Subject: Tracked training robot with a gripper arm

Hello,

We run courses for bomb disposal crews at several training centres. Students now practise on operational robots, and every crash costs us a long, expensive repair. We need a tracked robot with a gripper arm, driven by radio, that teaches the same skills. We'd take 200 a year. We run and mend them ourselves, so our technicians must be able to change a track, a wheel or an arm motor with hand tools.

Our practice rooms are tight. Tracks and hull together should fit in 600 x 480 mm of floor, and one person must be able to lift the robot, so 14 kg at most. It should drive at 0.4 m/s or more, turn on the spot, climb a 15 degree ramp, cross a 30 mm door sill and pass over rubble 45 mm high between its tracks.

The arm should reach at least 380 mm from shoulder to fingertips and carry 0.2 kg at full reach. It must pick objects up to 100 mm across off the floor ahead of the tracks, turn them over and set them down. Students work from the next room, often in the dark, so they need light and a picture of the gripper.

A lesson lasts 2 hours at an average of 60 W. Our chargers suit 12.8 V packs. An instructor must be able to stop the robot by hand at any moment. The tracks must then halt, and the arm mustn't drop what it holds. Use is indoors or in a dry yard; it needn't stand rain.

This is a mid-priced product: sturdier than a toy, far below an operational robot. We know you're a small sheet-metal and turning shop. Please plan without moulds or casting tools, and with one fitter building each robot from start to finish.

Regards,
Head of training equipment

The designer's answer:

**What the lessons ask of tracks and arm**

I size the drive at the mass limit of 14 kg, or 137 N. A 15° ramp takes 137 × sin 15° = 35 N, and I add a tenth of the weight for rolling: 49 N in all. Turning on the spot drags 305 mm of ground contact sideways. With a friction of 0.8 that is 0.8 × 137 × 0.305 / 4 = 8.4 N·m, or 23 N at each track with the tracks 360 mm apart.

For the arm, the worst case is level at full reach with 0.2 kg. For the frames, it is dropping off the sill, which I take as three times the weight.

**Fitting two drives between the tracks**

The hull is 240 mm wide and each track 76 mm. With a 22 mm gap on each side, that makes 436 mm. A hull more than 19 mm narrower fails on the motors: each gearmotor is 96.5 mm long behind its face, and two lie end to end across the nose with their terminals between them.

The wheels could sit on axles in the hull wall. Every bent axle would then mean work on a welded hull. Instead each side has a closed frame of two 3 mm 6061 plates and five spacers, held to the hull by four studs and nuts. A socket reaches the nuts through 15 mm holes in the outer plate.

The sprocket's and idler's axles stand 85.5 and 102 mm above the floor, so the track rises at both ends. In front it climbs at 32° and meets the sprocket 46 mm up, above the 30 mm sill.

**Driving the sprocket without bending the gearbox**

A 36 mm planetary gearmotor gives 1.5 N·m lastingly at 110 rpm. The sprocket has 26 teeth of 10 mm pitch, so the track runs at 26 × 10 × 110 / 60 = 477 mm/s. At the 41.4 mm cord radius, two motors pull 2 × 1.5 / 0.0414 = 72 N, against the 49 N needed.

The track's middle lies 68 mm beyond the gearbox face. A sprocket on an extension of the motor's shaft would put the whole pull on that lever. A stainless hub shaft therefore runs in two 15 × 28 × 7 bearings in a flanged housing, and the motor's shaft enters it with 0.1 mm of play and passes torque only, through a 3 mm key.

The track is a bought endless rubber belt with aramid cords. A linked track would put dozens of wearing pins on each side.

**Wheels that give a little**

Four acetal wheels a side hang on 6 mm swing arms with tension springs. At rest the spring pulls (47.8 − 45.4) × 10.4 = 25 N at 22.5 mm from the pivot. The wheel's lever is 36 mm, so it lifts at 16 N, just above its standing share of 122 / 8 = 15 N at the estimated 12.4 kg. Travel is only 7.6 mm. Rigid wheels would be cheaper but would pass every knock to the arm.

The idler is unsprung. Its axle slides 15 mm in slots, and two eccentric discs keyed to it push off dowels, so it stays square as the track is tightened.

**Where the arm must stand**

With the turntable amidships, a straight arm to the floor ahead passes through the nose. With the upper arm level and the claw pointing straight down, the claw's axis is only 25 mm ahead of the nose, and the claw, over 50 mm thick, strikes the hull. So the turntable stands 140 mm forward, with the shoulder another 34 mm out and 225 mm above the floor. With the upper arm raised about 21°, the forearm hangs straight down 55 mm ahead of the nose and the tips touch the floor.

Turntable, shoulder, elbow, wrist pitch and wrist roll are the five axes needed to pick up, turn over and set down.

**Torque along the arm**

Links of 154 and 115 mm, 68 mm to the palm and 98 mm to the closed tips give 435 mm. With estimated masses, the level shoulder carries 9.81 × (0.29 × 0.11 + 0.15 × 0.23 + 0.13 × 0.30 + 0.19 × 0.36 + 0.2 × 0.42) = 2.5 N·m.

- **Shoulder:** a 65 × 30 mm double-shaft servo lasts at 3 N·m. A gearmotor like the tracks' gives 1.5 N·m and weighs 0.41 kg against 0.17 kg.
- **Elbow:** about 1.2 N·m. The 0.8 N·m wrist servo would fail here, so the large one is used again.
- **Wrist pitch:** about 0.5 of 0.8 N·m.
- **Turntable:** across a 15° ramp, (2.5 + 0.3) × sin 15° = 0.7 of 1.05 N·m. A 60 × 78 × 10 bearing carries the arm, so its servo only turns it. Rubber mounts let the servo follow its horn.

Each double-shaft servo sits in a folded cradle, and a folded fork spans it. One leg is screwed to the driven disc, the other to an idler disc on a small bearing. Hollow 6061 posts join fork and cradle.

**A claw with one motor**

One servo turns one jaw, and toothed sectors turn the other. The tips stand 136 mm apart with the jaws square, and open further. Closed, each tip presses with 0.7 / (2 × 0.075) = 4.7 N. Holding 2 N between two tips then needs a friction of 0.21, which is little reserve on smooth objects.

**Made without moulds**

At 200 a year, hull, brackets and covers are laser-cut from 5052, mostly 2 mm, and folded where needed to a bend radius of one thickness. The legs of the two large forks are drilled in a jig after folding so that both lie on one axis. Wheels and sprockets are turned from acetal bar, and pins from stainless; the sprockets' tooth gaps are then milled. Jaw plates and fingers are 7075. Servos, motors, bearings, radios, camera and lamps are bought.

**Power, stopping and leads**

A 12.8 V, 12 Ah pack holds 154 Wh. Its eight 6 Ah cells of 32.2 × 70.5 mm stand in two rows of four and take 64.4 × 128.8 × 70.5 mm of the pack's 70 × 140 × 72 mm. At 0.145 kg a cell, it weighs about 1.25 kg with its board and leads. A converter feeds the servos at 7 V, each behind its own fuse. The latching stop button has two contacts. One cuts the tracks' supply; the other shuts off the servos' pulses but leaves their power on, so the arm holds its position. Cutting all power would be simpler, but these servos have no brakes and the arm would fall.

The arm's leads run in one 9 mm wrapped bundle, clipped outside the shoulder fork and bowed past shoulder and elbow. Every arm servo but the turntable's unplugs on the arm.

**Building and mending**

The fitter welds and coats the hull, fits the drives, then adds the bench-built track frames. With the idler forward the track has 22 mm of slack and drops over the frame; the sprocket goes in, and the idler is drawn back. The battery and boards follow. The whole arm is built on the front cover, which is set down last but one, before the rear cover. Repairs reverse these steps.

**Check against the brief**

- **Floor space:** met, 547 × 436 mm with the idlers fully back.
- **Mass:** met on an estimate of 12.4 kg; to be weighed.
- **Speed:** met, 0.48 m/s.
- **Ramp and turning:** met on torque; grip to be tested.
- **Sill:** the shape allows it; to be tested. The frames' strength in the drop, at 3 × 137 = 411 N, isn't shown: arms, pins and studs have to be worked out for it before release.
- **Rubble:** met on an even load, with 49.8 mm under the battery's screw heads at rest. At 14 kg a wheel carries 137 / 8 = 17 N; its spring gives way at 16 N and lets it reach the upper stop at 34 N, so the hull sinks (17 − 16) / (34 − 16) × 7.6 = 0.4 mm. A hard knock that drives all wheels to their upper stops leaves only 42 mm, and the hull may then touch. That misses the 45 mm, so the slots that stop the arms must be shortened, to give a wheel 49.8 − 45 = 4.8 mm of travel at most. To be tested with the arm stretched ahead, which presses the nose down.
- **Reach and payload:** 435 mm, met. 0.2 kg is met on estimated masses, with the shoulder at 2.5 of 3 N·m, the tightest joint.
- **Objects:** 100 mm opening and floor pick-up met; a sure grip on smooth things is missed, as bare metal may slip. The fingers need rubber facings, but the arm's joints can swing the claw into a track and its sprocket, and only the controller keeps it off. How the facings are held, so that a running track can't tear them out, has to be worked out and the grip then tested. Turning over is to be tested too: the roll turns only 90° each way, so it may take more than one grip.
- **Light and picture:** the wrist's camera and the lamp beside it face the claw. Flat on the side of the camera's boom, the lamp would shine past the claw, so it sits on a flange folded out at the boom's front. The closed tips lie 145 mm ahead of it and 67 mm off its axis, or 25°, within the 60° that its beam spreads to each side. The picture in the dark is to be tested, and so is the radio link from the next room, for driving and for the picture.
- **Lesson:** met with a fresh pack, which lasts 154 / 60 = 2.6 h. At 80% of its capacity it still lasts 0.8 × 12 × 12.8 / 60 = 2.0 h, but with no reserve, so a discharge test has to settle when a pack must be replaced. A 10 Ah pack would last 128 / 60 = 2.1 h when fresh, but only 0.8 × 128 / 60 = 1.7 h when aged. The pack's voltage suits the chargers.
- **Stop:** provided for on the level, and to be tested on the servos. Missed on the ramp until a test shows that the tracks stay put, as only gearbox friction holds them there once their supply is cut. If they creep, the motors need brakes, for which the gap between them is too short; the hull must then be wider, within the 480 − 436 = 44 mm that the floor space leaves. Each brake would have to hold 35 × 0.0414 / 2 = 0.72 N·m at the sprocket, or 0.72 / 51 = 0.014 N·m at the motor, ahead of its 51:1 gearbox. Its length, and with it the hull's width, has to be worked out.
- **Hand-tool repairs, no moulds, one fitter:** met. A track comes off with one idler screw slackened and four sprocket screws out, and screws hold the wheels and arm motors too.
- **Cost:** not costed. Parts and hours must be priced to show whether the robot is mid-priced.

The trade-offs I accept are the short wheel travel, no wheel encoders, and an unsealed hull. Still open is an arm that sags when the main switch is off, or the pack is empty, and so must be parked first: the buyer has to be asked whether that will do, or else the arm's joints need brakes. The model below has no brakes on its track motors, no facings on its fingers and no shortened slots, and its release waits for the test on the ramp, for the frames' strength in the drop, for the facings and for the slots.

design.py (build123d, millimetres) builds the pieces and their assembly, and ends with product, the parts list, where each made piece names the folder of its shop programs. Its other words: bodies: what moves as one, the first standing still; joins: how the copies of a body hold; joints: a tree, each at 0 in the pose drawn; stops: copies that meet at the end of a range; couples: gears, screws, belts and cables; springs: their two ends; cables: drawn only; order: each copy with the way it comes from, and how far; show: about six seconds of the product at work; yearly: how many are made in a year; spec: the ratings, loads, sizes and flows of such a product; drives: what moves each axis; tools: tool points with their payload. Part 1 of 4:

FILE: design.py
"""Tracked training robot with a five-axis servo arm and a geared claw. The front is +x."""

import math
from collections import defaultdict
from functools import cache

from build123d import *


# Sheet metal and screws
SHEET = 2
BEND_R = SHEET
BEND_OUT = BEND_R + SHEET
EDGE_BREAK = 0.3  # of every cut edge that a hand meets: tumbled, or milled on the hull's shell and the side plates
PITCH = {2.5: 0.45, 3: 0.5, 4: 0.7, 5: 0.8}
CLEAR = {2.5: 2.9, 3: 3.4, 4: 4.5, 5: 5.5}
PRESS_NUT = {2.5: (4.2, 6.3, 1.5), 3: (4.2, 6.3, 1.5), 4: (5.4, 7.9, 2)}  # hole, body and height of a self-clinching nut
NUT_SHANK = 0.9  # how far it enters the sheet
M3_DEEP, M4_DEEP, M5_DEEP = 7, 8, 12  # blind threads
PRESS, SEAT, SEAT_POM = 0.04, 0.01, 0.07  # interference of a turned pin and of a bearing in aluminium, and of a bearing in acetal

# Hull
HULL_X = 262
HULL_Y = 120
HULL_TOP = 160
HULL_BOTTOM = 52
CHAMFER_X, CHAMFER_Z = 27, 22
FLOOR_X = 220  # the seam between floor and shell
FLOOR_TOP = HULL_BOTTOM + SHEET
PANEL_Z = (HULL_TOP + HULL_BOTTOM) / 2
NOSE_HOLE_D, NOSE_HOLE_Y = 10, 60
STOP_Y, SWITCH_Y, FUSE_Y, CHARGE_Y = 60, -6, -38, -70  # controls in the tail
STOP_SUNK, STOP_WELL = 24, (66, 44)  # sunk so that the tracks meet a wall first, with room for a finger on each side of the head
STOP_SCREWS = [(0, s * (STOP_WELL[0] / 2 + 14)) for s in (-1, 1)]
STOP_HOLE, STOP_KEY = 22.3, (3.2, 24.1)  # control hole of IEC 60947-5-1; its key notch, and the size over that
SWITCH_CUT, ROCKER_PIVOT = (28.5, 22), 1.1
FUSE_HOLDER, CHARGE_SOCKET = (15, 8, 28, 0), (15, 2.5, 14, 5.7)  # flange, its height, neck, mouth

# Deck
DECK_FRONT, DECK_REAR, DECK_Y, DECK_TOP = 177, -194, 109, 177
FRAME_TOP = DECK_TOP - SHEET
DECK_WINDOWS = [(20, 167, 78), (-148, -22, 92), (-187, -162, 101)]  # from x, to x, half width
SEAM_X, TAB_X, TAB_Y, SEAM_GAP = -12, 10, 46, 1.2
DECK_RIB_T = 3  # the rib under the seam
FRONT_COVER_SCREWS = [(x, s * y) for x, y in ((166, 88), (0, 86)) for s in (-1, 1)]
REAR_COVER_SCREWS = [(x, s * y) for x, y in ((-5, 23), (-155, 56)) for s in (-1, 1)]
HANDLE_X, HANDLE_SPAN, HANDLE_D = -30, 56, 8
HANDLE_HIGH, HANDLE_R = 32, 16  # the bow
ANTENNA_X, ANTENNA_Y, ANTENNA_LONG = -182, {-1: -96, 1: 58}, 134  # right and left
SMA, SMA_NUT = 6.35, 2  # 1/4-36 thread of an SMA socket
RADIO_X, RADIO_Y, RADIO_HOLES = -174, {-1: -64, 1: 33}, (13, 23)
RADIO_SIZE = (20, 36, 16)
HARNESS_AT, HARNESS_GROMMET = (82, 46), (25, 19, 30, 2)  # hole, bore, flange, lip: a 12 x 9 plug passes beside six leads
CLIP_REACH, CLIP_T, CLIP_WIDE = 11, 1.2, 10  # a P-clip, from its screw to the bundle
HARNESS_CLIP_AT = (HARNESS_AT[0] - 30, HARNESS_AT[1] + CLIP_REACH)
LAMP_X, LAMP_Y, LAMP_Z = 238, 37, 188
LAMP_D, LAMP_LONG = 30, 40
LAMP_PIVOT_X = LAMP_X - LAMP_LONG / 2
LAMP_LEAD_X, LAMP_GROMMET = 192, (16, 12, 19, 1.5)  # the lamp's 7.4 x 5.8 plug passes

# Inside the hull
BATTERY_X, BATTERY_SIZE = -85, (70, 140, 72)
BATTERY_PLUG_AT, BATTERY_PLUG = (-24, -50), (8, 16, 8)  # an XT60 pair
PAD_T, PAD_SQUEEZE = 5, 1.5
STRAP_WIDE, STRAP_FOOT, STRAP_HIGH = 44, 20, BATTERY_SIZE[2] + PAD_T - PAD_SQUEEZE
STRAP_SCREWS = [(s * (BATTERY_SIZE[0] / 2 + 14), t * 13) for s in (-1, 1) for t in (-1, 1)]
TRAY_X, TRAY_SIZE, TRAY_HOLES, POST_HIGH = 93, (140, 150), (128, 138), 8
TRAY_TOP = FLOOR_TOP - SHEET + POST_HIGH + SHEET
BOARD_Z = TRAY_TOP - SHEET + POST_HIGH
BOARD_T = 1.6
DRIVE_BOARD = ((-31, 0), (74, 116), (66, 108))  # place on the tray, size, hole pattern
SERVO_BOARD = ((39, 33), (54, 60), (46, 52))
CONVERTER = ((39, -33), (54, 60), (46, 52))
DRIVE_PLUGS = {"supply": (0, -49), "right motor": (-8, -22), "left motor": (26, -22), "receiver": (-24, -1.5), "servos": (24, 42),
               "stop tracks": (1, -33), "stop arm": (31, 27), "charge": (14, -51.5),
               "right lamp": (-26, 43), "left lamp": (-18, 43), "light": (-10, 43), "camera": (0, 42), "transmitter": (9, 42)}
DRIVER_BACK, HEAT_PAD = 13, 16  # from a motor's plug to its bridge
SERVO_PLUGS = {"supply": (0, -22), "signals": (0, 24), "turntable": (-17, -10), "upper arm": (-17, 1), "forearm": (-17, 12), "wrist": (17, 12), "claw": (17, 1), "driven jaw": (17, -10)}

# Track: T10 teeth inside, a rib and a guide lug at every second tooth
TRACK_Y, TRACK_WIDE = 180, 76
TRACK_TEETH, TOOTH_PITCH = 118, 10
TOOTH_HIGH, TOOTH_ROOT, TOOTH_TIP = 2.5, 5.3, 3.5
CORD, CARCASS = 1, 3  # the cords lie CORD outside the land between the teeth
RIB_HIGH, RIB_ROOT, RIB_TOP, RIB_END = 3, 12, 9.5, 5
LUG_HIGH, LUG_ROOT, LUG_TOP = 5, 12, 9
GUIDE_WIDE, GUIDE_DEEP = 14, 7.5  # the groove for the lugs in every wheel

# Wheels; sizes that end in _Y are distances from the hull's middle
PLATE_T, INNER_PLATE_Y, OUTER_PLATE_Y = 3, 145, 205
WHEEL_D, WHEEL_WIDE, WHEEL_XS = 52, 48, (155, 57, -52, -150)
WHEEL_Z = WHEEL_D / 2 + TOOTH_HIGH + CARCASS + RIB_HIGH
WHEEL_Y = TRACK_Y - WHEEL_WIDE / 2
WHEEL_BEARING, WHEEL_BORE, BEARING_SUNK, AXLE_COLLAR = (8, 16, 5), 13, 0.5, 10.4
END_FLOAT = 0.2  # of a wheel's bearings on their axle
IDLER_D, IDLER_X, IDLER_Z = 60, -243, 102
IDLER_SLACK, IDLER_TAKE_UP = 12, 3  # its travel forward, which slackens the track by 22 mm, and back
IDLER_SUNK, IDLER_FLANGE, IDLER_SLOT, IDLER_FLAT = 2.5, 14, 8.3, 3.3
IDLER_SLEEVE, DISC_PLAY = (8.2, 10.5, 10), 0.2
IDLER_FLAT_LONG = PLATE_T + DISC_PLAY
IDLER_START = INNER_PLATE_Y - PLATE_T - 2 * DISC_PLAY
IDLER_END = OUTER_PLATE_Y + 2 * PLATE_T - 0.5
DISC_D, DISC_THROW = 36, (IDLER_SLACK + IDLER_TAKE_UP) / 2
DOWEL_D, DOWEL_LONG, DOWEL_HOLE = 5, 6, 4.98
DOWEL_TOUCH = (DISC_D + DOWEL_D) / 2
DOWEL_OFF = DOWEL_TOUCH + DISC_THROW - IDLER_TAKE_UP
DOWEL_X = IDLER_X + DOWEL_OFF
DISC_TURN = math.degrees(math.acos((DOWEL_OFF**2 + DISC_THROW**2 - DOWEL_TOUCH**2) / (2 * DOWEL_OFF * DISC_THROW)))
SPROCKET_X, SPROCKET_Z, SPROCKET_TEETH = 214, 85.5, 26
SPROCKET_R = SPROCKET_TEETH * TOOTH_PITCH / math.tau - CORD
SPROCKET_WIDE, SPROCKET_RIM, SPROCKET_DISH, SPROCKET_DISH_DEEP = 58, 12, 58, 14
SPROCKET_Y = TRACK_Y - SPROCKET_WIDE / 2
GAP_DEEP, GAP_MOUTH, GAP_FLOOR, GAP_R = 3.2, 6, 3.7, 1.6
SPROCKET_WAIST, SPROCKET_GROOVE = SPROCKET_R - GAP_DEEP - 0.5, SPROCKET_R - TOOTH_HIGH - GUIDE_DEEP  # radii

# Track frame and suspension
PLATE_LOW, PLATE_HIGH, PLATE_NOSE = 62, 117, SPROCKET_X - 30
FRAME_GAP = OUTER_PLATE_Y - INNER_PLATE_Y - PLATE_T
FRAME_SPACER_D, HULL_SPACER_D, PIVOT_BODY = 12, 18, 10
FRAME_SPACERS = [(165, 106), (75, 74), (-50, 106), (-70, 74), (-160, 106)]
HULL_STUDS, STUD_LONG, STUD_HOLE = [(155, 74), (90, 104), (-90, 104), (-155, 74)], 38, 5.8
FLANGE_NUT, SOCKET_HOLE = (8, 5, 11.8), 15  # DIN 6923 M5, and the way for its socket through the outer plate
ARM_T, ARM_Y, PIVOT_Z = 6, INNER_PLATE_Y + 4.2, 74
ARM_AXLE, ARM_PIN, ARM_ANCHOR = (36, WHEEL_Z - PIVOT_Z), (-4, 24), (36, 15)  # from the pivot of a leading arm
ARM_SWING = 11
BUSH = (6, 8, 4, 12, 1)  # bore, outside, length, flange, flange thickness
PIN_D, PIN_BODY, HOOK_D, HOOK_WIDE, SPRING_Y = 6, 8, 5, 2, OUTER_PLATE_Y - 6
STOP_D, SLOT_WIDE, ANCHOR_LONG = 5.8, 6.4, 11
HOOK_LAND, PIN_NECK = 6, 15  # the lands beside a groove, over which a spring's eye slides, and the length of the pin's slim end
SPRING_D, SPRING_WIRE, SPRING_COILS = 10, 1.8, 16  # 10.4 N/mm: a wheel lifts at 16 N and meets its upper stop at 34 N
SPRING_FREE = 45.4  # 30.6 of coils and two hooks; both lengths are taken between the hooks' wire centres
SPRING_LONG = math.dist(ARM_PIN, ARM_ANCHOR) + HOOK_D + SPRING_WIRE  # the hooks bear on the far sides of the grooves: 47.8, and 52 at the upper stop

# Track drive
MOTOR_D, MOTOR_GEAR, MOTOR_CAN, MOTOR_Y = 36, 39.5, 57, 112
MOTOR_BOSS, MOTOR_PCD, MOTOR_SHAFT, MOTOR_SHAFT_LONG = 22, 28, 8, 20
KEY, KEY_LONG, KEY_START, KEY_PROUD = 3, 10, 5, 1.2  # DIN 6885 A 3 x 3 x 10, in the motor's shaft
DRIVE_FLANGE, DRIVE_FLANGE_T, DRIVE_PCD, DRIVE_PILOT = 59, 6, 48, 38
MOTOR_PLATE_T, HOUSING_D, HOUSING_LONG = 10, 40, 57
DRIVE_BEARING, DRIVE_BEARING_YS = (15, 28, 7), (138, 170)
HUB_START, HUB_FACE, HUB_FLANGE, HUB_PCD, HUB_PILOT = 116, 185, 40, 30, 16
HUB_BORE, HUB_DEEP, HOUSING_BORE = 8.1, 18, 25  # the motor's shaft has play in the hub, and passes on torque only
KEYWAY_TO, KEYWAY_LONG, CHIP_HOLE = HUB_BORE / 2 + 1.4, 14, 4
SLEEVE_HOLE, SLEEVE_BORE = 7, 4.3
SPROCKET_WEB = SPROCKET_Y + SPROCKET_WIDE - SPROCKET_DISH_DEEP - HUB_FACE
CLIP_GROOVE = (14.3, 1.1)  # DIN 471, for a 15 mm shaft

# Standard servo with ears; its disc horn has four M3 holes on a 14 mm circle
SERVO_LONG, SERVO_WIDE, SERVO_AXIS = 40.4, 20, 10.1
SERVO_UP, SERVO_DOWN, EAR_LONG, EAR_T, EAR_HOLE = 10, 26.7, 54.5, 2.5, 4.4
SERVO_MID = SERVO_AXIS - SERVO_LONG / 2
EAR_HOLES = [(SERVO_MID + s * 49.5 / 2, t * 5) for s in (-1, 1) for t in (-1, 1)]
SERVO_LEAD = (SERVO_AXIS + 1.5, 0, 3 - SERVO_DOWN)
HORN_D, HORN_T, HORN_PCD, HORN_FACE, HORN_SCREW_HOLE = 20, 2.5, 14, 16.9, 7

# Double-shaft servos: nose and tail from the axis, half height, half width, face of the discs, disc, its screw circle
BIG = dict(nose=15, tail=50, high=15, wide=22, face=26, disc=30, pcd=23, holes=8, screw=3, taps=[(-33, -10.5), (-33, 10.5), (-45, 0)],
           lead=(15, -17, 0), number="623", bearing=(3, 10, 4), lip=8, drive={"rated": 3, "peak": 9, "speed": 280})
SMALL = dict(nose=10, tail=30, high=10, wide=17.5, face=22, disc=20, pcd=14, holes=4, screw=2.5, taps=[(-17.5, -6), (-17.5, 6), (-24, 0)],
             lead=(-25, -13, 10), number="683", bearing=(3, 7, 3), lip=6, drive={"rated": 0.8, "peak": 2.5, "speed": 375})
DISC_HUB, BIG_DISC_T, SMALL_DISC_T = 14, 3, 4

# Turntable
TURN_X, TURN_POST = 140, 12
TURN_SCREWS = [(s * 23, t * 40) for s in (-1, 1) for t in (-1, 1)]
TURN_BEARING = (60, 78, 10)
RING_D, RING_BORE, RING_T, RING_SEAT = 104, 74, 4, 2
RING_SPACER = TURN_BEARING[2] - 2 * RING_SEAT - 0.2  # short of the gap, so that the rings nip the bearing
BEARING_Z = DECK_TOP + TURN_POST + RING_T - RING_SEAT
TABLE_D, TABLE_HIGH, TABLE_LAND = 72, 14, 64
TABLE_BOSS, CLAMP_PCD, CLAMP_T, TABLE_WEB, TABLE_NIP = 22, 44, 3, 4, 0.15
TABLE_SKIRT, HORN_SEAT = 24, 1  # the recess that centres the horn
MOUNT_D, MOUNT_LIP, EYELET = 8, 2, (3.1, 3.6, 7, 0.4)  # rubber mounts of the servo; bore, outside, flange and its thickness
TURN_SERVO_Z = DECK_TOP - SHEET - MOUNT_LIP - EAR_T
TABLE_DROP = BEARING_Z - TURN_SERVO_Z - HORN_FACE
CRADLE_SCREWS = [(s * 10, t * 13) for s in (-1, 1) for t in (-1, 1)]

SHOULDER_X, SHOULDER_Z = 34, 225
UPPER_ARM, FOREARM = 154, 115
SWING, RAISE, ELBOW_BEND, WRIST_BEND = -84, 26, 76, 4
SHOULDER_RANGE, ELBOW_RANGE, WRIST_RANGE = (-31, 139), (-135, 45), (-117, 63)  # upward from level or straight
FORK_T, FORK_LONG, FORK_WIDE, FORK_SCREWS = 3, 41, 24, (-90, -45, 0, 45, 90)
CRADLE_BACK, SLIP = 5, 0.1  # from a servo's tail to the outside of its cradle, and its play on each side
POST_PCD, POST_BORE, POST_PILOT, POST_PILOT_LONG = 16, 7, 9, 1.5
POST_COLLAR, POST_RAMP = 12, 2
UPPER_POST = (UPPER_ARM - FORK_LONG - BIG["tail"] - CRADLE_BACK, 24, 22)  # length, collar, waist
FORE_POST = (FOREARM - FORK_LONG - SMALL["tail"] - CRADLE_BACK, 22, 19)
WRIST_FORK_LONG, WRIST_FORK_WIDE = 19, 20
WRIST_SCREWS = [(s * 12, t * 4.5) for s in (-1, 1) for t in (-1, 1)]
ROLL_EARS_X, ROLL_Y, ROLL_BACK = 50.7, 10, 15
BOOM_LONG, BOOM_TOP, BOOM_FLANGE, BOOM_SHELF = 134, -15, (56, 96), 22
BOOM_SLOT_Y = 13
CAMERA_Z, CAMERA_SIZE, CAMERA_TILT, CAMERA_HOLES = 82, 18, 35, [(-5, 0), (5, 0)]
LIGHT_X, LIGHT_Y, LIGHT_Z, LIGHT_LONG, LIGHT_HOLES = 15, 32, 63, 46, [(-15, 0), (15, 0)]

# Claw; a jaw's sizes are (outward, forward) from its pivot, as it stands open
PALM_WIDE, PALM_Z, PALM_LEG, PALM_SCREW = 40, 22, 12, (7.5, 15.5)
JAW_X, JAW_MODULE, JAW_TEETH, JAW_PRESSURE, JAW_BACKLASH = 23.5, 2, 13, 25, 0.4
JAW_Y = JAW_MODULE * JAW_TEETH / 2
CLAW_POST, CLAW_POST_D, CLAW_SPIGOT = 10, 6, (EAR_HOLE - 0.15, 1.8)
CLAW_EARS_Z = CLAW_POST + EAR_T - PALM_Z
JAW_Z = HORN_FACE - CLAW_EARS_Z
JAW_PIVOT_D, JAW_EYE, JAW_BUSH_D, JAW_BUSH_BORE = 4.95, 5, 8, 3.1
JAW_WASHER = (3.2, 9, 1)  # DIN 7349
JAW_HORN_HOLE = 3.2  # close clearance, ISO 273
BRIDGE_AT, BRIDGE_ANGLE, BRIDGE_PITCH, BRIDGE_LONG, BRIDGE_OUT = (31, 6.5), 50, 11, 22, 7
FINGER_SCREWS, FINGER_GAP = [(40.5, 18), (49.5, 24.5)], 8
SPACER_D, SPACER_BORE = 5.5, 3.2
FINGER = [(53.5, 20.5, 6), (58, 33, 30), (60, 50.5, 2), (55, 51, 2), (51, 35.5, 30), (46, 28.5, 8)]
FINGER_HOLES = [(53.4, 31.5), (55.3, 37), (56.4, 42.5)]
JAW_SHUT, JAW_OPEN = 58, 32

# Harness
WRAP_D, LEAD_D, TIE_T, TIE_WIDE = 9, 2.4, 1, 3.6
UPPER_RUN, FORE_RUN, FORE_LEAN = 24, 20, 30  # how far the bundle lies from each link's middle, and to the side
LINE_PLUG = (22, 8, 5)
UPPER_TIES, FORE_TIE = ((68, 35), (84, 15)), 58  # along the link, and the lean of the upper arm's

UP = (Align.CENTER, Align.CENTER, Align.MIN)
DOWN = (Align.CENTER, Align.CENTER, Align.MAX)
CUT = Mode.SUBTRACT


# ---------------------------------------------------------------- sketches and features that many pieces share


def polar(r, angle):
    return r * math.cos(math.radians(angle)), r * math.sin(math.radians(angle))


def circle_of(d, count=4, start=45):
    return [polar(d / 2, start + 360 * k / count) for k in range(count)]


def grid_of(pattern, at=(0, 0)):
    return [(at[0] + s * pattern[0] / 2, at[1] + t * pattern[1] / 2) for s in (-1, 1) for t in (-1, 1)]


def outline(*corners):
    """A polygon. A corner's third number rounds it or, if negative, chamfers it."""
    with BuildSketch() as sketch:
        Polygon(*[corner[:2] for corner in corners], align=None)
        for x, y, *size in corners:
            if size and size[0]:
                vertex = sketch.vertices().sort_by_distance((x, y, 0))[0]
                fillet(vertex, size[0]) if size[0] > 0 else chamfer(vertex, -size[0])
    return sketch.sketch


def folded(*path, t=SHEET):
    """The section of a sheet, bent to a radius of its thickness. The metal lies to the left of the path."""
    points = [Vector(*p) for p in path]
    ways = [(b - a).normalized() for a, b in zip(points, points[1:])]
    near, far = [], []
    for point, before, after in zip(points, ways[:1] + ways, ways + ways[-1:]):
        left = Vector(0, 0, 1).cross(before + after) * (t / (1 + before.dot(after)))
        turn = round(before.cross(after).Z, 6)
        radii = (2 * t, t) if turn > 0 else (t, 2 * t) if turn < 0 else (0, 0)
        near.append((point.X, point.Y, radii[0]))
        far.append((point.X + left.X, point.Y + left.Y, radii[1]))
    return outline(*near, *far[::-1])


def channel(half, leg, t=SHEET):
    """The section of a U that stands on y = 0, by its outside sizes."""
    return folded((-half, leg), (-half, 0), (half, 0), (half, leg), t=t)


def lever(a, ra, b, rb):
    """Two circles and the band between them."""
    angle = math.degrees(math.atan2(b[1] - a[1], b[0] - a[0]))
    spread = math.degrees(math.acos((ra - rb) / math.dist(a, b)))
    with BuildSketch() as sketch:
        for centre, r in ((a, ra), (b, rb)):
            with Locations(centre):
                Circle(r)
        Polygon(*[Vector(c) + Vector(polar(r, angle + s * spread)) for c, r, s in ((a, ra, -1), (b, rb, -1), (b, rb, 1), (a, ra, 1))], align=None)
    return sketch.sketch


def holes(d, spots):
    """Round holes in the sketch that is open."""
    with Locations(*spots):
        Circle(d / 2, mode=CUT)


@cache
def tapped(d, deep):
    """A blind tapped hole, down from z = 0, with its pilot hole and the drill's point."""
    core, floor = (d - PITCH[d]) / 2, deep + 3 * PITCH[d]
    with BuildPart() as hole:
        with BuildSketch(Plane.XZ):
            Polygon((0, 0), (0, -floor - 0.6 * core), (core, -floor), (core, -deep), (d / 2, -deep), (d / 2, 0), align=None)
        revolve(axis=Axis.Z)
    return hole.part


def flipped(x=0, y=0, z=0):
    return Location((x, y, z), (180, 0, 0))


# ---------------------------------------------------------------- hull and deck


def hull_section(inset=0):
    """Half of the hull's side view, from the floor up, that far inside the skin."""
    slope = math.atan2(CHAMFER_Z, CHAMFER_X)
    dx, dz = inset * math.tan(slope / 2), inset * math.tan(math.pi / 4 - slope / 2)
    return [(HULL_X - CHAMFER_X - dx, HULL_BOTTOM + inset), (HULL_X - inset, HULL_BOTTOM + CHAMFER_Z + dz),
            (HULL_X - inset, HULL_TOP - CHAMFER_Z - dz), (HULL_X - CHAMFER_X - dx, HULL_TOP - inset)]


def make_hull_tub():
    """Floor and side walls."""
    relief = HULL_BOTTOM + BEND_OUT + SHEET
    end = [(FLOOR_X + SHEET, relief), (FLOOR_X + SHEET, FLOOR_TOP), *[(*p, BEND_R) for p in hull_section(SHEET)]]
    with BuildPart() as tub:
        with BuildSketch(Plane.XZ.offset(HULL_Y - SHEET), Plane.XZ.offset(-HULL_Y)):
            add(outline(*end, *[(-x, *rest) for x, *rest in end[::-1]]))
            holes(DRIVE_PILOT + 0.3, [(SPROCKET_X, SPROCKET_Z)])
            holes(CLEAR[4], [(SPROCKET_X + x, SPROCKET_Z + z) for x, z in circle_of(DRIVE_PCD)])
            holes(5, HULL_STUDS)
        extrude(amount=SHEET)
        with BuildSketch(Plane.YZ):
            with Locations((0, HULL_BOTTOM)):
                add(channel(HULL_Y, relief - HULL_BOTTOM))
        extrude(amount=FLOOR_X, both=True)
        with Locations(*[(x, y, FLOOR_TOP) for x, y in grid_of(TRAY_HOLES, (TRAY_X, 0))]):
            Hole(PRESS_NUT[3][0] / 2, SHEET)
        with Locations(*[(BATTERY_X + x, y, FLOOR_TOP) for x, y in STRAP_SCREWS]):
            Hole(CLEAR[4] / 2, SHEET)
    return tub.part


def make_hull_shell():
    """Nose, top and tail, wrapped over the edges of the tub."""
    half = [(FLOOR_X, HULL_BOTTOM), *hull_section()]
    with BuildPart() as shell:
        with BuildSketch(Plane.XZ):
            add(folded(*half, *[(-x, z) for x, z in half[::-1]]))
        extrude(amount=HULL_Y, both=True)
        with BuildSketch(Plane.XY.offset(HULL_TOP)):
            with Locations(((DECK_FRONT + DECK_REAR) / 2, 0)):
                RectangleRounded(DECK_FRONT - DECK_REAR - 2 * BEND_OUT, 2 * (DECK_Y - BEND_OUT), 4)
            with Locations((LAMP_PIVOT_X, LAMP_Y), (LAMP_PIVOT_X, -LAMP_Y)):
                Circle(PRESS_NUT[4][0] / 2)
            with Locations((LAMP_LEAD_X, LAMP_Y), (LAMP_LEAD_X, -LAMP_Y)):
                Circle(LAMP_GROMMET[0] / 2)  # grommets of the lamp leads
        extrude(amount=-SHEET, mode=CUT)
        with BuildSketch(Plane.YZ.offset(HULL_X)):
            with Locations((NOSE_HOLE_Y, PANEL_Z), (-NOSE_HOLE_Y, PANEL_Z)):
                Circle(NOSE_HOLE_D / 2)
        extrude(amount=-SHEET, mode=CUT)
        with BuildSketch(Plane.YZ.offset(-HULL_X)):
            with Locations((STOP_Y, PANEL_Z)):
                RectangleRounded(*STOP_WELL, 3)
                with Locations(*[(y, z) for z, y in STOP_SCREWS]):
                    Circle(CLEAR[4] / 2)
            with Locations((SWITCH_Y, PANEL_Z)):
                Rectangle(*SWITCH_CUT[::-1])
            with Locations((FUSE_Y, PANEL_Z), (CHARGE_Y, PANEL_Z)):
                Circle(12.2 / 2)
        extrude(amount=SHEET, mode=CUT)
    return shell.part


def make_deck_frame():
    """The raised coaming that carries both covers."""
    long, high = DECK_FRONT - DECK_REAR, FRAME_TOP - HULL_TOP
    with BuildPart() as frame:
        with BuildSketch(Plane(((DECK_FRONT + DECK_REAR) / 2, 0, FRAME_TOP), (1, 0, 0), (0, 1, 0))):
            add(channel(long / 2, high))
        extrude(amount=DECK_Y - BEND_OUT, both=True)
        with BuildSketch(Plane(((DECK_FRONT + DECK_REAR) / 2, 0, FRAME_TOP), (0, -1, 0), (1, 0, 0))):
            add(channel(DECK_Y, high))
        extrude(amount=long / 2 - BEND_OUT, both=True)
        with BuildSketch(Plane.XY.offset(FRAME_TOP)):
            for start, end, half in DECK_WINDOWS:
                with Locations(((start + end) / 2, 0)):
                    RectangleRounded(end - start, 2 * half, 3)
            with Locations(*FRONT_COVER_SCREWS, *REAR_COVER_SCREWS):
                Circle(PRESS_NUT[3][0] / 2)
        extrude(amount=-SHEET, mode=CUT)
    return frame.part


def make_deck_rib():
    """Stiffens the frame under the seam between the covers"""
    half, high = DECK_Y - SHEET, FRAME_TOP - SHEET - HULL_TOP
    with BuildPart() as rib:
        with BuildSketch():
            add(outline((-half, 0), (half, 0), (half, high, -BEND_OUT), (-half, high, -BEND_OUT)))
        extrude(amount=DECK_RIB_T)
    return rib.part


def make_stop_bracket():
    """A well behind the tail panel, which carries the stop button"""
    (half, tall), foot, high = (size / 2 for size in STOP_WELL), STOP_SCREWS[1][1] + 7, STOP_SUNK - SHEET
    with BuildPart() as bracket:
        with BuildSketch(Plane.YZ):
            add(folded((-foot, 0), (-half, 0), (-half, high), (half, high), (half, 0), (foot, 0)))
        extrude(amount=tall - BEND_R, both=True)
        with BuildSketch(Plane.XZ):
            add(folded((-tall, 0.5), (-tall, high), (tall, high), (tall, 0.5)))
        extrude(amount=half - BEND_R, both=True)
        with BuildSketch(Plane.XY.offset(high)):
            Circle(STOP_HOLE / 2)
            Rectangle(STOP_KEY[1] - STOP_HOLE / 2, STOP_KEY[0], align=(Align.MIN, Align.CENTER))
        extrude(amount=SHEET, mode=CUT)
        with Locations(*STOP_SCREWS):
            Hole(PRESS_NUT[4][0] / 2, SHEET)
    return bracket.part


def seam(shift):
    """The line between the covers, with the rear cover's tab, from right to left."""
    half = [(SEAM_X + shift, -DECK_Y, 1), (SEAM_X + shift, -TAB_Y - 12 - shift / 2, 12 - shift), (TAB_X + shift, -TAB_Y - shift / 2, 12 + shift)]
    return half + [(x, -y, r) for x, y, r in half[::-1]]


def make_front_cover():
    with BuildPart() as cover:
        with BuildSketch():
            add(outline((DECK_FRONT, DECK_Y, 2), (DECK_FRONT, -DECK_Y, 2), *seam(SEAM_GAP)))
            holes(CLEAR[3], FRONT_COVER_SCREWS)
            holes(CLEAR[3], [*[(TURN_X + x, y) for x, y in TURN_SCREWS], HARNESS_CLIP_AT])
            holes(PRESS_NUT[2.5][0], [(TURN_X + x, y) for x, y in EAR_HOLES])
            holes(HARNESS_GROMMET[0], [HARNESS_AT])
            with Locations((TURN_X + SERVO_MID, 0)):
                Rectangle(SERVO_LONG + 1, SERVO_WIDE + 1, mode=CUT)  # window of a standard 40 x 20 servo
        extrude(amount=SHEET)
    return cover.part


def make_rear_cover():
    with BuildPart() as cover:
        with BuildSketch():
            add(outline((DECK_REAR, DECK_Y, 2), (DECK_REAR, -DECK_Y, 2), *seam(0)))
            holes(CLEAR[3], REAR_COVER_SCREWS)
            for side in (-1, 1):
                holes(CLEAR[3], grid_of(RADIO_HOLES, (RADIO_X, RADIO_Y[side])))
                holes(CLEAR[4], [(HANDLE_X, side * HANDLE_SPAN / 2)])
                holes(6.5, [(ANTENNA_X, ANTENNA_Y[side])])  # SMA bulkhead socket
        extrude(amount=SHEET)
    return cover.part


def make_handle():
    """Lifts the rear cover off; the robot itself is carried with two hands, under nose and tail."""
    half = HANDLE_SPAN / 2
    with BuildPart() as handle:
        with BuildLine(Plane.YZ):
            FilletPolyline((-half, 0), (-half, HANDLE_HIGH), (half, HANDLE_HIGH), (half, 0), radius=HANDLE_R)
        with BuildSketch():
            with Locations((0, -half)):
                Circle(HANDLE_D / 2)
        sweep()
        with Locations(flipped(y=-half), flipped(y=half)):
            add(tapped(4, M4_DEEP), mode=CUT)
    return handle.part


def make_lamp_bracket():
    high = LAMP_Z - HULL_TOP
    with BuildPart() as bracket:
        with BuildSketch(Plane.YZ):
            add(channel(LAMP_D / 2 + SHEET, high + 8))
        extrude(amount=8, both=True)
        with BuildSketch(Plane.XZ):
            add(outline((-8, 0), (8, 0), (8, high + 8, 7), (-8, high + 8, 7)))
            holes(CLEAR[3], [(0, high)])
        extrude(amount=LAMP_D, both=True, mode=Mode.INTERSECT)
        Hole(CLEAR[4] / 2, SHEET)
    return bracket.part


def make_battery_strap():
    """A hat over the battery, with a tab down each of its ends"""
    x, y, high = BATTERY_SIZE[0] / 2 + 0.5, BATTERY_SIZE[1] / 2 + 0.5, STRAP_HIGH
    with BuildPart() as strap:
        with BuildSketch(Plane.XZ):
            add(folded((-x - STRAP_FOOT, 0), (-x, 0), (-x, high), (x, high), (x, 0), (x + STRAP_FOOT, 0)))
        extrude(amount=STRAP_WIDE / 2, both=True)
        with BuildSketch(Plane.YZ):
            add(folded((-y, high - 20), (-y, high), (y, high), (y, high - 20)))
        extrude(amount=15, both=True)
        with Locations(*STRAP_SCREWS):
            Hole(PRESS_NUT[4][0] / 2, SHEET)
    return strap.part


def make_battery_pad():
    """Self-adhesive foam, squeezed by 30% between strap and battery"""
    with BuildPart() as pad:
        with BuildSketch():
            RectangleRounded(60, STRAP_WIDE - 4, 3)
        extrude(amount=PAD_T)
    return pad.part


def make_board_tray():
    with BuildPart() as tray:
        with BuildSketch():
            RectangleRounded(*TRAY_SIZE, 5)
            holes(CLEAR[3], grid_of(TRAY_HOLES))
            for at, _, pattern in (DRIVE_BOARD, SERVO_BOARD, CONVERTER):
                holes(PRESS_NUT[3][0], grid_of(pattern, at))
        extrude(amount=SHEET)
    return tray.part


def bare_board(at, size, pattern):
    with BuildPart() as board:
        with BuildSketch():
            RectangleRounded(*size, 2)
            holes(3.2, grid_of(pattern))
        extrude(amount=BOARD_T)
    return board.part


def make_drive_board():
    return bare_board(*DRIVE_BOARD)


def make_servo_board():
    return bare_board(*SERVO_BOARD)


# ---------------------------------------------------------------- tracks, wheels and suspension


@cache
def track_path():
    """The cord line: for each wheel its centre, radius, the angle at which the track meets it, its wrap, and the run after it."""
    wheels = [((SPROCKET_X, SPROCKET_Z), SPROCKET_R + CORD), ((IDLER_X, IDLER_Z), IDLER_D / 2 + TOOTH_HIGH + CORD),
              *[((x, WHEEL_Z), WHEEL_D / 2 + TOOTH_HIGH + CORD) for x in (WHEEL_XS[-1], WHEEL_XS[0])]]
    runs = []
    for (a, ra), (b, rb) in zip(wheels, wheels[1:] + wheels[:1]):
        apart = math.dist(a, b)
        runs.append((math.atan2(b[1] - a[1], b[0] - a[0]) - math.acos((ra - rb) / apart), math.sqrt(apart**2 - (ra - rb) ** 2)))
    return [(centre, r, runs[k - 1][0], (runs[k][0] - runs[k - 1][0]) % math.tau, runs[k][1]) for k, (centre, r) in enumerate(wheels)]


def on_track(teeth, out):
    """The place that many teeth along the track from the sprocket's front, and that far outside the land; its y points outward."""
    path = track_path()
    length = sum(r * wrap + run for _, r, _, wrap, run in path)
    s = (teeth * length / TRACK_TEETH + path[0][1] * (-path[0][2] % math.tau)) % length
    for centre, r, start, wrap, run in path:
        if s <= r * wrap + run + 1e-9:
            angle = math.degrees(start + min(s / r, wrap))
            return Pos(*centre) * Rot(0, 0, angle - 90) * Pos(-max(s - r * wrap, 0), r - CORD + out)
        s -= r * wrap + run


def track_loop(out):
    """What the track encloses, to that far outside the land between its teeth."""
    with BuildSketch() as loop:
        with BuildLine():
            arcs = [ThreePointArc(*[Vector(centre) + Vector(polar(r - CORD + out, math.degrees(start + part * wrap))) for part in (0, 0.5, 1)])
                    for centre, r, start, wrap, _ in track_path()]
            for arc, after in zip(arcs, arcs[1:] + arcs[:1]):
                Line(arc @ 1, after @ 0)
        make_face()
    return loop.sketch


def stud(foot, top, high):
    """A rib or lug that tapers along +y from one rectangle to another."""
    margin = [(a - b) / 2 for a, b in zip(foot, top)]
    with BuildPart() as block:
        Wedge(foot[0], high, foot[1], *margin, foot[0] - margin[0], foot[1] - margin[1], align=(Align.CENTER, Align.MIN, Align.CENTER))
    return block.part


def make_track():
    """A bought endless track, cured round on a drum over its cords, and drawn as it lies on the wheels."""
    root, tip = TOOTH_ROOT / 2 / TOOTH_PITCH, TOOTH_TIP / 2 / TOOTH_PITCH
    tooth = [(-root, 0), (-tip, -TOOTH_HIGH), (tip, -TOOTH_HIGH), (root, 0)]
    rib = stud((RIB_ROOT + 0.8, TRACK_WIDE - 0.4), (RIB_TOP - 0.4, TRACK_WIDE - 2 * RIB_END - 1), RIB_HIGH + 1.5)  # rib and lug have their feet in the carcass
    lug = Rot(180, 0, 0) * stud((TOOTH_ROOT + 1, LUG_ROOT), (TOOTH_TIP, LUG_TOP), TOOTH_HIGH + LUG_HIGH + 1)
    with BuildPart() as track:
        with BuildSketch():
            add(track_loop(CARCASS))
            Polygon(*[on_track(k + along, out).position for k in range(TRACK_TEETH) for along, out in tooth], align=None, mode=CUT)
        extrude(amount=TRACK_WIDE / 2, both=True)
        add([on_track(k, out) * part for k in range(0, TRACK_TEETH, 2) for part, out in ((rib, CARCASS - 1), (lug, 1))])
        extrude(track_loop(CARCASS + RIB_HIGH), amount=TRACK_WIDE, both=True, mode=Mode.INTERSECT)
    return track.part


def plain_wheel(d, sunk):
    """A wheel with the guide groove and a bearing seat in each face."""
    _, seat, wide = WHEEL_BEARING
    r, seat, deep, bore = d / 2, (seat - SEAT_POM) / 2, wide + sunk, WHEEL_BORE / 2
    half = [(bore, deep), (seat, deep), (seat, 0, -0.5), (r, 0, -1.5), (r, (WHEEL_WIDE - GUIDE_WIDE) / 2), (r - GUIDE_DEEP, (WHEEL_WIDE - GUIDE_WIDE) / 2)]
    with BuildPart() as wheel:
        with BuildSketch(Plane.XZ):
            add(outline(*half, *[(x, WHEEL_WIDE - z, *edge) for x, z, *edge in half[::-1]]))
        revolve(axis=Axis.Z)
    return wheel.part


def make_road_wheel():
    return plain_wheel(WHEEL_D, BEARING_SUNK)


def make_idler():
    return plain_wheel(IDLER_D, IDLER_SUNK)


def sprocket_gap():
    """One tooth gap, on the +x side."""
    floor, flare = SPROCKET_R - GAP_DEEP, (GAP_MOUTH - GAP_FLOOR) / GAP_DEEP / 2
    mouth = GAP_MOUTH / 2 + 2 * flare
    return outline((floor, GAP_FLOOR / 2, GAP_R), (floor, -GAP_FLOOR / 2, GAP_R), (SPROCKET_R + 2, -mouth), (SPROCKET_R + 2, mouth))


def sprocket_section():
    web, dish, wide = HUB_FACE - SPROCKET_Y, SPROCKET_WIDE - SPROCKET_DISH_DEEP, SPROCKET_WIDE
    waist, groove, cup = SPROCKET_WAIST, SPROCKET_GROOVE, HUB_FLANGE / 2 + 3
    rim = [(SPROCKET_R, 0, -0.5), (SPROCKET_R, SPROCKET_RIM), (waist, SPROCKET_RIM), (waist, (wide - GUIDE_WIDE) / 2), (groove, (wide - GUIDE_WIDE) / 2)]
    return outline((HUB_PILOT / 2, web, -0.5), (cup, web, 0.5), (cup, 0, -1), *rim, *[(x, wide - z, *edge) for x, z, *edge in rim[::-1]],
                   (SPROCKET_DISH / 2, wide, -1), (SPROCKET_DISH / 2, dish, 2), (HUB_PILOT / 2, dish))


def make_sprocket():
    with BuildPart() as sprocket:
        with BuildSketch(Plane.XZ):
            add(sprocket_section())
        revolve(axis=Axis.Z)
        with BuildSketch():
            with PolarLocations(0, SPROCKET_TEETH):
                add(sprocket_gap())
            with Locations(*circle_of(HUB_PCD)):
                Circle(SLEEVE_HOLE / 2)
        extrude(amount=SPROCKET_WIDE, mode=CUT)
    return sprocket.part


def make_sprocket_sleeve():
    """Pressed into the sprocket's web: the screw clamps it, and not the plastic, and it carries the torque"""
    with BuildPart() as sleeve:
        Cylinder((SLEEVE_HOLE + SEAT_POM) / 2, SPROCKET_WEB, align=UP)
        chamfer(sleeve.edges().filter_by(GeomType.CIRCLE), 0.3)
        Hole(SLEEVE_BORE / 2)
    return sleeve.part


def make_sprocket_plate():
    """Lies on the sleeves, and keeps the sprocket on its hub."""
    with BuildPart() as plate:
        with BuildSketch():
            Circle(HUB_FLANGE / 2 + 1)
            holes(CLEAR[4], circle_of(HUB_PCD))
        extrude(amount=PLATE_T)
    return plate.part


def arm_pivot(wheel_x):
    """Where that wheel's arm swings, and 1 if it leads or -1 if it trails."""
    way = math.copysign(1, wheel_x)
    return wheel_x - way * ARM_AXLE[0], way


def side_plate(outer):
    """The outer one has the springs' windows and anchors, and lets a socket through to the nuts that hold the inner one to the hull."""
    lever_r, lever_angle = math.hypot(*ARM_PIN), math.degrees(math.atan2(ARM_PIN[1], ARM_PIN[0]))
    play = math.degrees((SLOT_WIDE - STOP_D) / 2 / lever_r)
    spring = Vector(ARM_ANCHOR) - Vector(ARM_PIN)
    with BuildSketch() as station:  # of a leading arm
        Circle(BUSH[1] / 2)
        SlotArc(CenterArc((0, 0), lever_r, lever_angle + play, ARM_SWING - 2 * play, mode=Mode.PRIVATE), SLOT_WIDE)  # in the inner plate, its ends stop the arm
        if outer:
            with Locations(ARM_ANCHOR):
                Circle(CLEAR[3] / 2)
            with Locations(Vector(ARM_PIN) + spring / 2):
                SlotOverall(27, 13, rotation=math.degrees(math.atan2(spring.Y, spring.X)))
    tail = IDLER_X - IDLER_TAKE_UP - 15
    with BuildPart() as plate:
        with BuildSketch() as flat:
            add(outline((tail, PLATE_HIGH, 14), (tail, IDLER_Z - 12, 14), (-170, PLATE_LOW, 30), (PLATE_NOSE, PLATE_LOW), (PLATE_NOSE, PLATE_HIGH)))
            holes(2 * SPROCKET_R + 7, [(SPROCKET_X, SPROCKET_Z)])
            fillet(flat.vertices().filter_by(lambda v: v.X > FRAME_SPACERS[0][0]), 2)
            for pivot, way in map(arm_pivot, WHEEL_XS):
                with Locations(Location((pivot, PIVOT_Z), (0, 90 - 90 * way, 0))):
                    add(station.sketch, mode=CUT)
            holes(CLEAR[5], FRAME_SPACERS)
            holes(SOCKET_HOLE if outer else STUD_HOLE, HULL_STUDS)
            holes(DOWEL_HOLE, [(DOWEL_X, IDLER_Z)])
            with Locations((IDLER_X + (IDLER_SLACK - IDLER_TAKE_UP) / 2, IDLER_Z)):
                SlotCenterToCenter(IDLER_SLACK + IDLER_TAKE_UP, IDLER_SLOT, mode=CUT)
            add(outline((-210, 107, 4), (-210, 87, 4), (-174, 75, 4), (-174, 107, 4)), mode=CUT)
        extrude(amount=PLATE_T)
    return plate.part


def make_side_plate():
    return side_plate(outer=True)


def make_inner_side_plate():
    return side_plate(outer=False)


def make_swing_arm():
    with BuildPart() as arm:
        with BuildSketch():
            add([lever((0, 0), 11, ARM_AXLE, 10), lever((0, 0), 11, ARM_PIN, 8)])
            holes(WHEEL_BEARING[0], [(0, 0), ARM_AXLE])
            holes(PIN_D, [ARM_PIN])
        extrude(amount=ARM_T)
    return arm.part


def make_arm_pivot():
    """Pressed into the swing arm at z = 0; it turns in a bush in each side plate"""
    journal, seat, neck = (BUSH[0] - 0.04) / 2, (WHEEL_BEARING[0] + PRESS) / 2, BUSH[2]
    shoulder = OUTER_PLATE_Y - BUSH[4] - 0.2 - ARM_Y
    with BuildPart() as pivot:
        with BuildSketch(Plane.XZ):
            add(outline((0, -neck), (journal, -neck, -0.5), (journal, 0), (seat, 0, -0.4), (seat, ARM_T), (PIVOT_BODY / 2, ARM_T), (PIVOT_BODY / 2, shoulder),
                        (journal, shoulder), (journal, shoulder + neck, -0.5), (0, shoulder + neck)))
        revolve(axis=Axis.Z)
    return pivot.part


def make_stub_axle():
    seat, journal = (WHEEL_BEARING[0] + PRESS) / 2, (WHEEL_BEARING[0] - 0.01) / 2
    collar, end = WHEEL_Y + BEARING_SUNK - ARM_Y, WHEEL_Y + WHEEL_WIDE - BEARING_SUNK + END_FLOAT - ARM_Y
    with BuildPart() as axle:
        with BuildSketch(Plane.XZ):
            add(outline((0, 0), (seat, 0, -0.4), (seat, ARM_T), (AXLE_COLLAR / 2, ARM_T), (AXLE_COLLAR / 2, collar), (journal, collar), (journal, end, -0.4), (0, end)))
        revolve(axis=Axis.Z)
        with Locations((0, 0, end)):
            add(tapped(5, M5_DEEP), mode=CUT)
    return axle.part


def hook_groove(z):
    """The corners of the groove for a spring's hook."""
    return [(d / 2, z + side * HOOK_WIDE / 2) for d, side in ((HOOK_LAND, -1), (HOOK_D, -1), (HOOK_D, 1), (HOOK_LAND, 1))]


def make_spring_pin():
    """Pressed into the swing arm; its short end is the arm's stop in the inner plate's curved slot."""
    seat, r, land, end, stop = (PIN_D + PRESS) / 2, PIN_BODY / 2, HOOK_LAND / 2, OUTER_PLATE_Y + PLATE_T - ARM_Y, -BUSH[2]
    with BuildPart() as pin:
        with BuildSketch(Plane.XZ):
            add(outline((0, stop), (STOP_D / 2, stop, -0.4), (STOP_D / 2, 0), (seat, 0.5), (seat, ARM_T), (r, ARM_T), (r, end - PIN_NECK), (land, end - PIN_NECK),
                        *hook_groove(SPRING_Y - ARM_Y), (land, end - PLATE_T - 1), (HOOK_D / 2, end - PLATE_T - 1), (HOOK_D / 2, end, -0.5), (0, end)))
        revolve(axis=Axis.Z)
    return pin.part


def make_spring_anchor():
    """Screwed to the back of the outer side plate, which is z = 0"""
    r = HOOK_LAND / 2
    with BuildPart() as anchor:
        with BuildSketch(Plane.XZ):
            add(outline((0, -ANCHOR_LONG), (r, -ANCHOR_LONG, -0.5), *hook_groove(SPRING_Y - OUTER_PLATE_Y), (r, 0, -0.3), (0, 0)))
        revolve(axis=Axis.Z)
        add(tapped(3, M3_DEEP), mode=CUT)
    return anchor.part


def make_spring():
    with BuildPart() as spring:
        Cylinder(SPRING_D / 2, SPRING_LONG, align=UP)
        Hole(SPRING_D / 2 - SPRING_WIRE)
    return spring.part


def make_frame_spacer():
    with BuildPart() as spacer:
        Cylinder(FRAME_SPACER_D / 2, FRAME_GAP, align=UP)
        chamfer(spacer.edges().filter_by(GeomType.CIRCLE), 0.5)
        with Locations(flipped(), Pos(0, 0, FRAME_GAP)):
            add(tapped(5, M5_DEEP), mode=CUT)
    return spacer.part


def make_hull_spacer():
    with BuildPart() as spacer:
        Cylinder(HULL_SPACER_D / 2, INNER_PLATE_Y - HULL_Y, align=UP)
        chamfer(spacer.edges().filter_by(GeomType.CIRCLE), 0.5)
        Hole(CLEAR[5] / 2)
    return spacer.part

def make_idler_axle():
    """Runs in the slots of both plates, and is clamped to the outer one; a flat at each end keys a tension disc."""
    journal, end, plate = (WHEEL_BEARING[0] - 0.01) / 2, IDLER_END - IDLER_START, OUTER_PLATE_Y - IDLER_START
    collar = WHEEL_Y + WHEEL_WIDE - IDLER_SUNK - IDLER_START
    with BuildPart() as axle:
        with BuildSketch(Plane.XZ):
            add(outline((0, 0), (journal, 0, -0.4), (journal, collar), (AXLE_COLLAR / 2, collar), (AXLE_COLLAR / 2, collar + 0.5), (IDLER_FLANGE / 2, collar + 0.5),
                        (IDLER_FLANGE / 2, plate), (journal, plate), (journal, end, -0.4), (0, end)))
        revolve(axis=Axis.Z)
        with Locations(flipped(), Pos(0, 0, end)):
            add(tapped(5, M5_DEEP), mode=CUT)
            with Locations((IDLER_FLAT, 0)):
                Box(journal, 2 * journal, IDLER_FLAT_LONG, align=(Align.MIN, Align.CENTER, Align.MAX), mode=CUT)
    return axle.part


def make_tension_disc():
    """Both turn with the idler's axle and push off a dowel each, so that the axle stays square as the track is tightened."""
    with BuildPart() as disc:
        with BuildSketch():
            with Locations((DISC_THROW, 0)):
                Circle(DISC_D / 2)
            with BuildSketch(mode=CUT):
                Circle((WHEEL_BEARING[0] + DISC_PLAY) / 2)
                with Locations((IDLER_FLAT + DISC_PLAY / 2, 0)):
                    Rectangle(DISC_D, DISC_D, align=(Align.MIN, Align.CENTER), mode=CUT)
            holes(4, [(DISC_THROW + 11, 0)])  # for a pin spanner
        extrude(amount=PLATE_T)
    return disc.part


# ---------------------------------------------------------------- track drive


def make_motor_plate():
    """Holds the gearmotor inside the hull; its pilot passes the wall and centres the bearing housing"""
    pilot, bore = (DRIVE_PILOT - 0.03) / 2, (MOTOR_BOSS + 0.03) / 2
    with BuildPart() as plate:
        with BuildSketch(Plane.XZ):
            add(outline((bore, 0, -0.3), (DRIVE_FLANGE / 2, 0, -0.5), (DRIVE_FLANGE / 2, DRIVE_FLANGE_T), (pilot, DRIVE_FLANGE_T), (pilot, MOTOR_PLATE_T, -0.5), (bore, MOTOR_PLATE_T)))
        revolve(axis=Axis.Z)
        with Locations(*circle_of(MOTOR_PCD)):
            Hole(CLEAR[3] / 2)
        with Locations(*circle_of(DRIVE_PCD)):
            Hole(4 / 2)
    return plate.part


def make_drive_housing():
    seat, wide = (DRIVE_BEARING[1] - SEAT) / 2, DRIVE_BEARING[2]
    inner, outer = (y - HULL_Y for y in DRIVE_BEARING_YS)
    with BuildPart() as housing:
        with BuildSketch(Plane.XZ):
            add(outline((DRIVE_PILOT / 2, 0, -0.4), (DRIVE_FLANGE / 2, 0), (DRIVE_FLANGE / 2, DRIVE_FLANGE_T, -0.5), (HOUSING_D / 2, DRIVE_FLANGE_T),
                        (HOUSING_D / 2, HOUSING_LONG, -1), (seat, HOUSING_LONG, -0.5), (seat, outer), (HOUSING_BORE / 2, outer), (HOUSING_BORE / 2, inner + wide),
                        (seat, inner + wide), (seat, inner), (15, inner - 1), (15, 4.5), (DRIVE_PILOT / 2, 4.5)))
        revolve(axis=Axis.Z)
        with Locations(*circle_of(DRIVE_PCD)):
            Hole(CLEAR[4] / 2)
    return housing.part


def make_hub_shaft():
    """Slides over the motor's shaft and key at z = 0 and carries the sprocket on its flange"""
    r, pilot = DRIVE_BEARING[0] / 2, (HUB_PILOT - 0.04) / 2
    clip, shoulder, face = DRIVE_BEARING_YS[0] - HUB_START, HULL_Y + HOUSING_LONG - HUB_START, HUB_FACE - HUB_START
    flange, deep, bore, groove = face - DRIVE_FLANGE_T, HUB_DEEP, HUB_BORE / 2, CLIP_GROOVE[0] / 2
    with BuildPart() as shaft:
        with BuildSketch(Plane.XZ):
            add(outline((bore, 0, -0.4), (r, 0, -0.6), (r, clip - CLIP_GROOVE[1]), (groove, clip - CLIP_GROOVE[1]), (groove, clip), (r, clip),
                        (r, shoulder), (r + 2, shoulder), (r + 2, flange), (HUB_FLANGE / 2, flange, -0.5), (HUB_FLANGE / 2, face, -0.5), (pilot, face),
                        (pilot, face + 5, -0.6), (0, face + 5), (0, deep + 2.9), (bore - 0.1, deep + 0.55), (bore - 0.1, deep), (bore, deep)))
        revolve(axis=Axis.Z)
        with Locations(*circle_of(HUB_PCD)):
            Hole(4 / 2)
        Box(KEYWAY_TO, KEY, KEYWAY_LONG, align=(Align.MIN, Align.CENTER, Align.MIN), mode=CUT)
        with Locations(Location((0, 0, KEYWAY_LONG), (0, 90, 0))):
            Cylinder(CHIP_HOLE / 2, 2 * r, align=UP, mode=CUT)  # the keyway runs out into it
    return shaft.part


# ---------------------------------------------------------------- turntable


def plain_spacer(long):
    with BuildPart() as spacer:
        Cylinder(SPACER_D / 2, long, align=UP)
        chamfer(spacer.edges().filter_by(GeomType.CIRCLE), 0.2)
        Hole(SPACER_BORE / 2)
    return spacer.part


def make_bearing_ring():
    seat = TURN_BEARING[1] / 2 + 0.01
    with BuildPart() as ring:
        with BuildSketch(Plane.XZ):
            add(outline((RING_BORE / 2, 0), (RING_D / 2, 0, -0.4), (RING_D / 2, RING_T, -0.4), (seat, RING_T, -0.3), (seat, RING_T - RING_SEAT), (RING_BORE / 2, RING_T - RING_SEAT)))
        revolve(axis=Axis.Z)
        with Locations(*TURN_SCREWS):
            Hole(CLEAR[3] / 2)
    return ring.part


def make_ring_spacer():
    return plain_spacer(RING_SPACER)


def make_turntable():
    """Fills the bearing from z = 0 up, and sits on the servo's horn."""
    r, land, boss = (TURN_BEARING[0] - 0.02) / 2, TURN_BEARING[2], TABLE_BOSS / 2
    floor, rim, seat = TABLE_WEB - TABLE_DROP, -TABLE_DROP - HORN_SEAT, (HORN_D + SLIP) / 2
    with BuildPart() as table:
        with BuildSketch(Plane.XZ):
            add(outline((HORN_SCREW_HOLE / 2, -TABLE_DROP), (seat, -TABLE_DROP), (seat, rim, -0.3), (TABLE_SKIRT / 2, rim, -0.3), (TABLE_SKIRT / 2, TABLE_NIP),
                        (r, TABLE_NIP, -0.5), (r, land), (TABLE_LAND / 2, land), (TABLE_LAND / 2, land + 0.5),
                        (TABLE_D / 2, land + 0.5), (TABLE_D / 2, TABLE_HIGH, -0.5), (boss, TABLE_HIGH, -0.5), (boss, floor), (HORN_SCREW_HOLE / 2, floor)))
        revolve(axis=Axis.Z)
        with Locations(*circle_of(HORN_PCD)):
            Hole(CLEAR[3] / 2)
        with Locations(*[(x, y, TABLE_HIGH) for x, y in CRADLE_SCREWS], *[flipped(x, y, TABLE_NIP) for x, y in circle_of(CLAMP_PCD, start=0)]):
            add(tapped(3, M3_DEEP), mode=CUT)
    return table.part


def make_clamp_disc():
    """Draws the bearing's inner ring against the turntable"""
    with BuildPart() as disc:
        with BuildSketch():
            Circle(TABLE_LAND / 2)
            holes(TABLE_SKIRT + 0.4, [(0, 0)])
            holes(CLEAR[3], circle_of(CLAMP_PCD, start=0))
        extrude(amount=CLAMP_T)
    return disc.part


# ---------------------------------------------------------------- arm: x runs along a link, y along its joint


def across(x, way):
    """The plane for the section of a bracket whose back lies at x and whose legs point that way along x."""
    return Plane((x, 0, 0), (0, -way, 0), (0, 0, 1))


def post_holes(x):
    """Pilot and screw holes for an arm post, through the back of a bracket near x."""
    with Locations(Location((x, 0, 0), (0, 90, 0))):
        Cylinder((POST_PILOT + 0.2) / 2, 2 * FORK_T, mode=CUT)
        with Locations(*circle_of(POST_PCD)):
            Cylinder(CLEAR[3] / 2, 2 * FORK_T, mode=CUT)


def make_shoulder_cradle():
    """Stands on the turntable at z = 0 and holds the shoulder servo by its sides."""
    axis_z, front, back = SHOULDER_Z - BEARING_Z - TABLE_HIGH, SHOULDER_X - BIG["disc"] / 2 - 2, SHOULDER_X - BIG["tail"]
    top = axis_z + BIG["high"]
    with BuildPart() as cradle:
        with BuildSketch(Plane.YZ.offset(back)):
            add(channel(BIG["wide"] + SLIP + SHEET, top))
        extrude(amount=front - back)
        with BuildSketch(Plane.XZ):
            add(outline((back, 0), (front, 0), (front, top, 3), (back, top, 3)))
            holes(CLEAR[3], [(SHOULDER_X + x, axis_z + z) for x, z in BIG["taps"]])
        extrude(amount=BIG["face"], both=True, mode=Mode.INTERSECT)
        with Locations(*CRADLE_SCREWS):
            Hole(CLEAR[3] / 2, SHEET)
    return cradle.part


def servo_cradle(servo):
    """A short U round the tail of a double-shaft servo, whose axis is the origin."""
    back, front, high = -servo["tail"] - CRADLE_BACK, -servo["disc"] / 2 - 2, servo["high"]
    with BuildPart() as cradle:
        with BuildSketch(across(back, 1)):
            add(channel(servo["wide"] + SLIP + SHEET, front - back))
        extrude(amount=high, both=True)
        with BuildSketch(Plane.XZ):
            add(outline((back, -high), (front, -high, 3), (front, high, 3), (back, high)))
            holes(CLEAR[servo["screw"]], servo["taps"])
        extrude(amount=servo["face"], both=True, mode=Mode.INTERSECT)
        post_holes(back)
    return cradle.part


def make_elbow_cradle():
    return servo_cradle(BIG)


def make_wrist_cradle():
    return servo_cradle(SMALL)


def make_arm_fork():
    """The U over a large servo. Its legs end in open crescents that slide over the hubs of the discs."""
    r = BIG["pcd"] / 2
    band = BIG["pcd"] - DISC_HUB - 0.3
    with BuildPart() as fork:
        with BuildSketch(across(FORK_LONG, -1)):
            add(channel(BIG["face"] + FORK_T, FORK_LONG + band, FORK_T))
        extrude(amount=r + band, both=True)
        with BuildSketch(Plane.XZ):
            SlotArc(CenterArc((0, 0), r, FORK_SCREWS[0], FORK_SCREWS[-1] - FORK_SCREWS[0], mode=Mode.PRIVATE), band)
            with Locations((r - 3, 0)):
                Rectangle(FORK_LONG, FORK_WIDE, align=(Align.MIN, Align.CENTER))
            holes(CLEAR[3], [polar(r, angle) for angle in FORK_SCREWS])
        extrude(amount=BIG["face"] + FORK_T + 1, both=True, mode=Mode.INTERSECT)
        post_holes(FORK_LONG)
    return fork.part


def arm_post(long, collar, waist):
    """A hollow post with a pilot and four tapped holes at each end."""
    pilot = POST_PILOT / 2
    end = [(POST_BORE / 2, -POST_PILOT_LONG), (pilot, -POST_PILOT_LONG, -0.3), (pilot, 0), (collar / 2, 0, -0.5), (collar / 2, POST_COLLAR - POST_RAMP), (waist / 2, POST_COLLAR)]
    with BuildPart() as post:
        with BuildSketch(Plane.XZ):
            add(outline(*end, *[(r, long - z, *edge) for r, z, *edge in end[::-1]]))
        revolve(axis=Axis.Z)
        with Locations(flipped(), Pos(0, 0, long)):
            with Locations(*circle_of(POST_PCD)):
                add(tapped(3, M3_DEEP), mode=CUT)
    return post.part


def make_upper_arm_post():
    return arm_post(*UPPER_POST)


def make_forearm_post():
    return arm_post(*FORE_POST)


def make_large_idler_disc():
    """Runs on a bearing opposite a large servo's output."""
    seat, wide = BIG["bearing"][1] - SEAT, BIG["bearing"][2]
    top = BIG_DISC_T + SHEET
    with BuildPart() as disc:
        with BuildSketch(Plane.XZ):
            add(outline((seat / 2, 0, -0.3), (BIG["disc"] / 2, 0, -0.3), (BIG["disc"] / 2, BIG_DISC_T, -0.3), (DISC_HUB / 2, BIG_DISC_T), (DISC_HUB / 2, top, -0.3), (BIG["lip"] / 2, top), (BIG["lip"] / 2, wide), (seat / 2, wide)))
        revolve(axis=Axis.Z)
        with Locations(*circle_of(BIG["pcd"], BIG["holes"], 0)):
            Hole(3 / 2)
    return disc.part
